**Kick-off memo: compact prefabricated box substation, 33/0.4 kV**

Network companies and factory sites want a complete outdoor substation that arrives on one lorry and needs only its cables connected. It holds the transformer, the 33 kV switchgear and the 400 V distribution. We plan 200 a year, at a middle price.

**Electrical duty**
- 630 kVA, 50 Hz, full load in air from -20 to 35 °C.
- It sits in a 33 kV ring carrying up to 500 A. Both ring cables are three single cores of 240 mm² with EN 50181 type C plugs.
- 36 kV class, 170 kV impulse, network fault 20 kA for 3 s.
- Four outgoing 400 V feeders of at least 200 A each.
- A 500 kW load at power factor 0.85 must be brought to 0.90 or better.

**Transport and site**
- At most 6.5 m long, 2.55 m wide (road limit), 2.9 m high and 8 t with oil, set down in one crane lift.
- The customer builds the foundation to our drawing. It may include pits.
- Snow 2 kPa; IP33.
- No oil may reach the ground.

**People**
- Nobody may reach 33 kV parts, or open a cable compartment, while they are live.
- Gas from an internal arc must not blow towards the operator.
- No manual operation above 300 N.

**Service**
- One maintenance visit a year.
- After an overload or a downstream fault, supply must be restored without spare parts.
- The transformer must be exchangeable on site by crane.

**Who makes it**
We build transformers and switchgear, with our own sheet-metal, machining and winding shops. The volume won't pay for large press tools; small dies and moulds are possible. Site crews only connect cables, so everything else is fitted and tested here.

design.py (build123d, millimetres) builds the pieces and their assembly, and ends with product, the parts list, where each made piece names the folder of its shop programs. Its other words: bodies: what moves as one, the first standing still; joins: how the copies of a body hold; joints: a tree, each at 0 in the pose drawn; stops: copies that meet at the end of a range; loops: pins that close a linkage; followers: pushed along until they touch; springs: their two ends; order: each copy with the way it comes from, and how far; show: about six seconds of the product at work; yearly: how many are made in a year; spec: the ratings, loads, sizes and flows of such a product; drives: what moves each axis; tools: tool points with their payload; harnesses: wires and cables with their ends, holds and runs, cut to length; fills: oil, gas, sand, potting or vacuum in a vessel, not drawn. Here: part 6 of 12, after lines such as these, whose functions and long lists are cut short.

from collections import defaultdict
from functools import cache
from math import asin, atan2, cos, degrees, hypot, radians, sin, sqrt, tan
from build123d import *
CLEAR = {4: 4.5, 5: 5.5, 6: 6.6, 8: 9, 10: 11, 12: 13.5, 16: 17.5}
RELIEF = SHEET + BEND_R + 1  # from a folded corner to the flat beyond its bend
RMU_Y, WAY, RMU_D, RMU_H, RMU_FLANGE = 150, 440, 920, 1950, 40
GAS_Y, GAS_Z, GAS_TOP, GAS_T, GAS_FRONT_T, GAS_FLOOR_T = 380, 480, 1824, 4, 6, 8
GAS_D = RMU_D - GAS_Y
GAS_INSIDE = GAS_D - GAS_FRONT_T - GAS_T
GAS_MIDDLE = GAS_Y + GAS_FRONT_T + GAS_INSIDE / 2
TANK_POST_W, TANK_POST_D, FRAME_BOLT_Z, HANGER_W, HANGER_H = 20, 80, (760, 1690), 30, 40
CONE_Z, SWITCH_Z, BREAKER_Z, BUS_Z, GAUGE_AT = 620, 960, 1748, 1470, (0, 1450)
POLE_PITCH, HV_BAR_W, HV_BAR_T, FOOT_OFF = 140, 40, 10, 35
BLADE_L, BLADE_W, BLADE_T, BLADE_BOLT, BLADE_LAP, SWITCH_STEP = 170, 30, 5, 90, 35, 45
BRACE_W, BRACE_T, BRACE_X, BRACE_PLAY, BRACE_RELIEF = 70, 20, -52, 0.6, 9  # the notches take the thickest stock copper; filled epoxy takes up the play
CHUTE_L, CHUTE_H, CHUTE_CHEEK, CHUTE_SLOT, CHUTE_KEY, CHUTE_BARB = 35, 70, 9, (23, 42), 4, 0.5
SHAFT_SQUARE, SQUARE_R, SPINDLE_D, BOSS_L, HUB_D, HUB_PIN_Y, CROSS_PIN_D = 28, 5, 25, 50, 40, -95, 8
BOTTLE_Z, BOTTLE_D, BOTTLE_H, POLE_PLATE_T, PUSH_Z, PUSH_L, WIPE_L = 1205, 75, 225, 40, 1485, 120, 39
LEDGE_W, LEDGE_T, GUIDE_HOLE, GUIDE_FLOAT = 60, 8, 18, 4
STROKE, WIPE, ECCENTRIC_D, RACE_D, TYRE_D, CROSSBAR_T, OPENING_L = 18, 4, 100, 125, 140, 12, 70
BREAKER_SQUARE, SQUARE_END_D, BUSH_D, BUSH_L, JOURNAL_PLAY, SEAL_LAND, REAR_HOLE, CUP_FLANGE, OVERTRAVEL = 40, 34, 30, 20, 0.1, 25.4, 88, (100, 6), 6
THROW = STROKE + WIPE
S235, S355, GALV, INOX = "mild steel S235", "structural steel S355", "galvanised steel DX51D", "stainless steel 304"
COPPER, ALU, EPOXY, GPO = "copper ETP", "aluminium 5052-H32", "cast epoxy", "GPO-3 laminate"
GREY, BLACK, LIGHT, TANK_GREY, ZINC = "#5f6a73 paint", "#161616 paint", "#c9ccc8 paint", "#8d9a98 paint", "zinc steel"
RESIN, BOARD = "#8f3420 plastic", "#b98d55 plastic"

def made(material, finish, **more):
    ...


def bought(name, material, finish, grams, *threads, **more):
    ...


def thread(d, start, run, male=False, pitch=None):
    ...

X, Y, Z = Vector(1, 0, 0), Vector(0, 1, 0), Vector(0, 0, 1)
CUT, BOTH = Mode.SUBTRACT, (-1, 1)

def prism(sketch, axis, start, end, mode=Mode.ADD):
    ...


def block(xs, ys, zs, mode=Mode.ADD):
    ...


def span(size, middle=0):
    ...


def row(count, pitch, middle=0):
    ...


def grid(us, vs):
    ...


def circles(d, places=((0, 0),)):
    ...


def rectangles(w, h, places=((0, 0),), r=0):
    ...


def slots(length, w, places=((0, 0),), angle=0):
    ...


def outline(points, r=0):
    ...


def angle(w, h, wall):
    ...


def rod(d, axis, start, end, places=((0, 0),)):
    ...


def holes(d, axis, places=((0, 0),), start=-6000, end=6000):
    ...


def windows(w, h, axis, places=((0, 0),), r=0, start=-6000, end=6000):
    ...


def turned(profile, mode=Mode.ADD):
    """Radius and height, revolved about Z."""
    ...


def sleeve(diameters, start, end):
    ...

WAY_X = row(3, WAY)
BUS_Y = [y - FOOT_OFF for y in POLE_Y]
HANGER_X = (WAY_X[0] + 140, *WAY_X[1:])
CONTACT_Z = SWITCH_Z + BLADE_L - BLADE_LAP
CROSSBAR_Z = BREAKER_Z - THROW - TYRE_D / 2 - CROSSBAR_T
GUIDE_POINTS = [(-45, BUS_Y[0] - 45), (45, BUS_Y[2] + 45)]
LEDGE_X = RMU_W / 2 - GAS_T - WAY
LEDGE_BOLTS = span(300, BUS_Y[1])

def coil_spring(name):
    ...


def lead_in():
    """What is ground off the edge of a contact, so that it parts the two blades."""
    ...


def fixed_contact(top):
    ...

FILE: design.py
@made(COPPER, "silver")
def make_busbar_contact():
    with BuildPart() as part:
        fixed_contact(BUS_Z)
        block((HV_BAR_W / 2 - CHUTE_KEY, HV_BAR_W), span(HV_BAR_T), (CONTACT_Z + CHUTE_SLOT[1] - 0.1, CONTACT_Z + CHUTE_H + 0.1), CUT)  # seats the arc chute
    return part.part


CHUTE_TIP = -HV_BAR_W / 2 - 6


def chute_plan():
    edge = HV_BAR_W / 2
    with BuildSketch() as plan:
        add(rectangles(CHUTE_L, 2 * POLE_PITCH + 50, [(edge + CHUTE_L / 2, 0)]))
        add(rectangles(edge - CHUTE_TIP, 2 * CHUTE_CHEEK + HV_BAR_T, grid([(edge + CHUTE_TIP) / 2], row(3, POLE_PITCH))))
        fillet(plan.vertices().group_by(Axis.X)[1].sort_by(Axis.Y)[1:-1], 9)
    return plan.sketch


@made("acetal (POM)", "white plastic")
def make_arc_chute():
    """It clips on a way's three contacts. Each arc is drawn into a narrow slot, whose walls give off the gas that quenches it."""
    root, hook, face = HV_BAR_W / 2 - CHUTE_KEY, -HV_BAR_W / 2 - 0.1, HV_BAR_T / 2 + 0.05
    half = [(root, face), (hook, face), (hook, face - CHUTE_BARB), (CHUTE_TIP, face + 1)]
    with BuildPart() as part:
        prism(chute_plan(), Z, 0, CHUTE_H)
        for y in row(3, POLE_PITCH):
            prism(Pos(0, y) * outline(half + [(u, -v) for u, v in reversed(half)]), Z, 0, CHUTE_H, CUT)
            windows(10, HV_BAR_T + 7, Z, [(root - 5, y), (hook + 5, y)], 3.5)  # room for the bar's corners
            windows(CHUTE_SLOT[0], 2 * CHUTE_SLOT[1], X, [(y, 0)])
    return part.part


@made("G10 laminate", "#9db36a plastic")
def make_contact_brace():
    """It ties three poles together against a fault's forces: the conductors at their eyes, and a ring switch's fixed contacts. So propped, they bear 100 MPa at 50 kA."""
    edge, poles = HV_BAR_W / 2, row(3, POLE_PITCH)
    with BuildPart() as part:
        prism(rectangles(BRACE_W, 2 * POLE_PITCH + 60, [(edge - BRACE_W / 2, 0)], 8), Z, 0, BRACE_T)
        windows(HV_BAR_W, HV_BAR_T + BRACE_PLAY, Z, grid([BRACE_RELIEF / 2], poles))
        prism(slots(HV_BAR_T + BRACE_PLAY, BRACE_RELIEF, grid([BRACE_RELIEF / 2 - edge], poles), 90), Z, 0, BRACE_T, CUT)  # a flat floor, which seats on the bar's edge
    return part.part


@made(COPPER, "silver")
def make_bottle_contact():
    with BuildPart() as part:
        fixed_contact(BOTTLE_Z - POLE_PLATE_T)
    return part.part


EARTHING_X, EARTHING_BEAM = BLADE_L + 25, (25, 50)


@made(COPPER, "silver")
def make_earthing_contact():
    with BuildPart() as part:
        block((BLADE_L - BLADE_LAP, EARTHING_X), span(HV_BAR_T), span(HV_BAR_W))
        fillet(part.edges().filter_by(Axis.Y).group_by(Axis.X)[0], 10)
        prism(Rot(0, 0, 90) * lead_in(), X, 0, EARTHING_X, CUT)
    return part.part


@made(INOX, "stainless steel")
def make_earthing_beam():
    with BuildPart() as part:
        block((EARTHING_X, EARTHING_X + EARTHING_BEAM[0]), (GAS_Y + GAS_FRONT_T, RMU_D + RELIEF), span(EARTHING_BEAM[1]))
    return part.part


@made(COPPER, "copper")
def make_hv_busbar():
    with BuildPart() as part:
        prism(slots(2 * WAY + 10, HV_BAR_W), Z, 0, HV_BAR_T)
        holes(CLEAR[12], Z, grid(HANGER_X, [0]))
        holes(21, Z, [(WAY_X[0], 0)])
    return part.part


@bought("sliding contact socket 630 A for a 20 mm stem, with louvre band", COPPER, "silver", 150)
def make_sliding_contact():
    with BuildPart() as part:
        sleeve((20.04, 36), -25, 0)
    return part.part


POST_H = GAS_TOP - GAS_T - HANGER_H - BUS_Z - HV_BAR_T


def shedded(core, shed, high, count):
    rod(core, Z, 0, high)
    for z in row(count, (high - 50) / (count - 1), high / 2):
        turned([(0, z - 10), (shed / 2, z - 2), (shed / 2, z + 2), (0, z + 10)])


@bought("epoxy post insulator 36 kV, 300 high, M12 insert and stud", EPOXY, RESIN, 1700, thread(12, (0, 0, 0), Z * 25), thread(12, (0, 0, POST_H), Z * 18, True))
def make_post_insulator():
    with BuildPart() as part:
        shedded(56, 82, POST_H, 7)
        holes(12, Z, end=25)
        rod(12, Z, POST_H, POST_H + 18)
    return part.part


BOTTLE = "vacuum interrupter 36 kV 630 A 20 kA, stroke 18"


@bought(BOTTLE, "ceramic Al2O3", "white plastic", 2200, thread(12, (0, 0, -POLE_PLATE_T), Z * 25))
def make_vacuum_bottle():
    with BuildPart() as part:
        rod(BOTTLE_D, Z, 0, BOTTLE_H)
        fillet(part.edges().filter_by(GeomType.CIRCLE), 6)
        holes(BOTTLE_D - 14, Z, start=8, end=BOTTLE_H - 20)
        holes(20.1, Z, start=BOTTLE_H / 2)
        rod(30, Z, -POLE_PLATE_T, BOTTLE_H / 2 - 12)
        rod(48, Z, BOTTLE_H / 2 - 12, BOTTLE_H / 2)
        holes(12, Z, end=25 - POLE_PLATE_T)
    return part.part


@bought(BOTTLE, COPPER, "copper", 620, thread(10, (0, 0, PUSH_Z - BOTTLE_Z), -Z * 20))
def make_bottle_stem():
    with BuildPart() as part:
        rod(48, Z, BOTTLE_H / 2, BOTTLE_H / 2 + 12)
        rod(20, Z, BOTTLE_H / 2, PUSH_Z - BOTTLE_Z)
        holes(10, Z, start=PUSH_Z - BOTTLE_Z - 20)
    return part.part


PUSH_STUD = WIPE_L + CROSSBAR_T + WIPE + 14


@bought("insulating push rod 36 kV with M10 studs", EPOXY, RESIN, 330, thread(10, (0, 0, 0), -Z * 16, True), thread(10, (0, 0, PUSH_L), Z * PUSH_STUD, True))
def make_push_rod():
    with BuildPart() as part:
        shedded(34, 56, PUSH_L, 3)
        rod(10, Z, -16, PUSH_L + PUSH_STUD)
    return part.part


@made("spring steel", ZINC)
def make_contact_spring():
    with BuildPart() as part:
        coil_spring("Contact spring")
    return part.part


@made("spring steel", ZINC)
def make_opening_spring():
    with BuildPart() as part:
        coil_spring("Opening spring")
    return part.part


def crossbar_blank():
    with BuildPart() as part:
        prism(rectangles(130, 2 * POLE_PITCH + 130, [(0, BUS_Y[1])], 15), Z, 0, CROSSBAR_T)
    return part.part


@made(S355, ZINC)
def make_breaker_crossbar():
    with BuildPart() as part:
        add(crossbar_blank())
        holes(CLEAR[10], Z, grid([0], BUS_Y))
        holes(GUIDE_HOLE, Z, GUIDE_POINTS[:1])
        way = Vector(GUIDE_POINTS[1]) - Vector(GUIDE_POINTS[0])  # one guide locates it; the other only keeps it from turning
        prism(slots(GUIDE_FLOAT, GUIDE_HOLE + 0.2, GUIDE_POINTS[1:], degrees(atan2(way.Y, way.X))), Z, 0, CROSSBAR_T, CUT)
    return part.part


@made(INOX, "stainless steel")
def make_crossbar_guide():
    top = GAS_TOP - GAS_T - CROSSBAR_Z
    with BuildPart() as part:
        rod(32, Z, -OPENING_L - 8, -OPENING_L)
        fillet(part.edges().sort_by(Axis.Z)[0], 4)
        rod(17.8, Z, -OPENING_L, top)
        holes(12, Z, start=top - 26)
    return part.part


@made("alloy steel 42CrMo4", "blackened steel")
def make_eccentric():
    with BuildPart() as part:
        rod(ECCENTRIC_D + 0.02, Y, *span(20), [(0, -THROW)])
        windows(BREAKER_SQUARE + 0.1, BREAKER_SQUARE + 0.1, Y, r=SQUARE_R)
    return part.part


@bought("ball bearing 61820, 100 x 125 x 13", "bearing steel 100Cr6", "stainless steel", 310)
def make_eccentric_bearing():
    with BuildPart() as part:
        rod(RACE_D, Y, *span(13))
        holes(ECCENTRIC_D, Y)
        chamfer(part.edges().filter_by(GeomType.CIRCLE), 1)
    return part.part


@made("alloy steel 42CrMo4", "blackened steel")
def make_eccentric_tyre():
    """It houses the bearing's thin ring and rolls on the crossbar, so that the trip spring meets no friction there."""
    with BuildPart() as part:
        rod(TYRE_D, Y, *span(20))
        holes(RACE_D - 0.03, Y)
        chamfer(part.edges().filter_by(GeomType.CIRCLE).group_by(Axis.Y)[-1], 1)
    return part.part


@made("G10 laminate", "#9db36a plastic")
def make_pole_plate():
    """It gives 0.25 mm under the closed contacts, and its ledges 0.1."""
    with BuildPart() as part:
        block(span(2 * LEDGE_X - 10), span(2 * POLE_PITCH + 110, BUS_Y[1]), (-POLE_PLATE_T, 0))
        holes(30.5, Z, grid([0], BUS_Y))
        prism(slots(200, 20, grid([0], span(POLE_PITCH, BUS_Y[1]))), Z, -POLE_PLATE_T, 0, CUT)  # longer creepage between the poles
        holes(CLEAR[10], Z, grid(span(2 * LEDGE_X - 48), LEDGE_BOLTS))
    return part.part


@made(INOX, "stainless steel")
def make_pole_ledge():
    with BuildPart() as part:
        prism(Rot(0, 0, -90) * angle(LEDGE_W, LEDGE_W, LEDGE_T), Y, *span(GAS_INSIDE))
        holes(10, Z, [(24, side * (y - GAS_MIDDLE)) for y in LEDGE_BOLTS for side in BOTH])
    return part.part


# ======== Ring main unit: the four drives. y = 0 is the tank's front face
SHAFT_END, SOCKET_Y, REAR_JOURNAL = GAS_D + BUSH_L + 2, (14, 44), 36


@made("pultruded GRP", "#c9b65a plastic")
def make_insulating_shaft():
    with BuildPart() as part:
        rod(SPINDLE_D - JOURNAL_PLAY, Y, SOCKET_Y[0], SHAFT_END)
        prism(rectangles(SHAFT_SQUARE, SHAFT_SQUARE, r=SQUARE_R), Y, SOCKET_Y[0], SHAFT_END - REAR_JOURNAL)
    return part.part


@made("steel C45", "blackened steel")
def make_breaker_shaft():
    """Under the 7.8 kN of the closed contacts its ends slope 0.003, and the bushes allow 0.005."""
    with BuildPart() as part:
        rod(SPINDLE_D - JOURNAL_PLAY, Y, SOCKET_Y[0], SHAFT_END)
        prism(rectangles(SHAFT_SQUARE, SHAFT_SQUARE) & circles(SQUARE_END_D), Y, SOCKET_Y[0], SOCKET_Y[1] + 1)
        prism(rectangles(BREAKER_SQUARE, BREAKER_SQUARE, r=SQUARE_R), Y, SOCKET_Y[1] + 1, SHAFT_END - REAR_JOURNAL)
    return part.part


@made(INOX, "stainless steel")
def make_shaft_boss():
    land = SEAL_LAND / 2
    with BuildPart() as part:
        rod(60, Y, -BOSS_L, 0)
        holes(SEAL_LAND, Y)
        holes(BUSH_D, Y, end=BUSH_L - BOSS_L)
        revolve(outline([(land, -4), (land + 1.3, 0), (land, 0)]), Axis.Y, mode=CUT)  # leads the O-ring in at 18 degrees
    return part.part


def bearing_cup(bore):
    """It is slid on its shaft from outside the closed tank, and welded where the shaft puts it. The flange keeps the seam's heat from the bearing."""
    rod(60, Y, GAS_D, SHAFT_END + 10)
    rod(CUP_FLANGE[0], Y, GAS_D, GAS_D + CUP_FLANGE[1])
    holes(bore, Y, end=SHAFT_END + 2)
    revolve(outline([(bore / 2, GAS_D), (bore / 2 + 1, GAS_D), (bore / 2, GAS_D + 1)]), Axis.Y, mode=CUT)


@made(INOX, "stainless steel")
def make_rear_boss():
    with BuildPart() as part:
        bearing_cup(SPINDLE_D)
    return part.part


@made(INOX, "stainless steel")
def make_bushed_boss():
    with BuildPart() as part:
        bearing_cup(BUSH_D)
    return part.part


@bought("sintered bronze bush ISO 2795 25 x 30 x 20", "sintered bronze", "bronze", 30)
def make_shaft_bush():
    with BuildPart() as part:
        rod(BUSH_D + 0.04, Y, 0, BUSH_L)
        holes(SPINDLE_D, Y)
        chamfer(part.edges().filter_by(GeomType.CIRCLE), 0.5)
    return part.part


SEAL_Y, SEAL_GROOVE = -22, (20.6, 4)


@made(INOX, "stainless steel")
def make_drive_spindle():
    with BuildPart() as part:
        rod(50, Y, GAS_FRONT_T + 0.2, SOCKET_Y[1])
        rod(SPINDLE_D - JOURNAL_PLAY, Y, HUB_PIN_Y - 15, SOCKET_Y[1])
        prism(circles(30) - circles(SEAL_GROOVE[0]), Y, *span(SEAL_GROOVE[1], SEAL_Y), CUT)
        windows(SHAFT_SQUARE + 0.1, SHAFT_SQUARE + 0.1, Y, r=SQUARE_R, start=SOCKET_Y[0])
        holes(CROSS_PIN_D, X, [(HUB_PIN_Y, 0)])
    return part.part
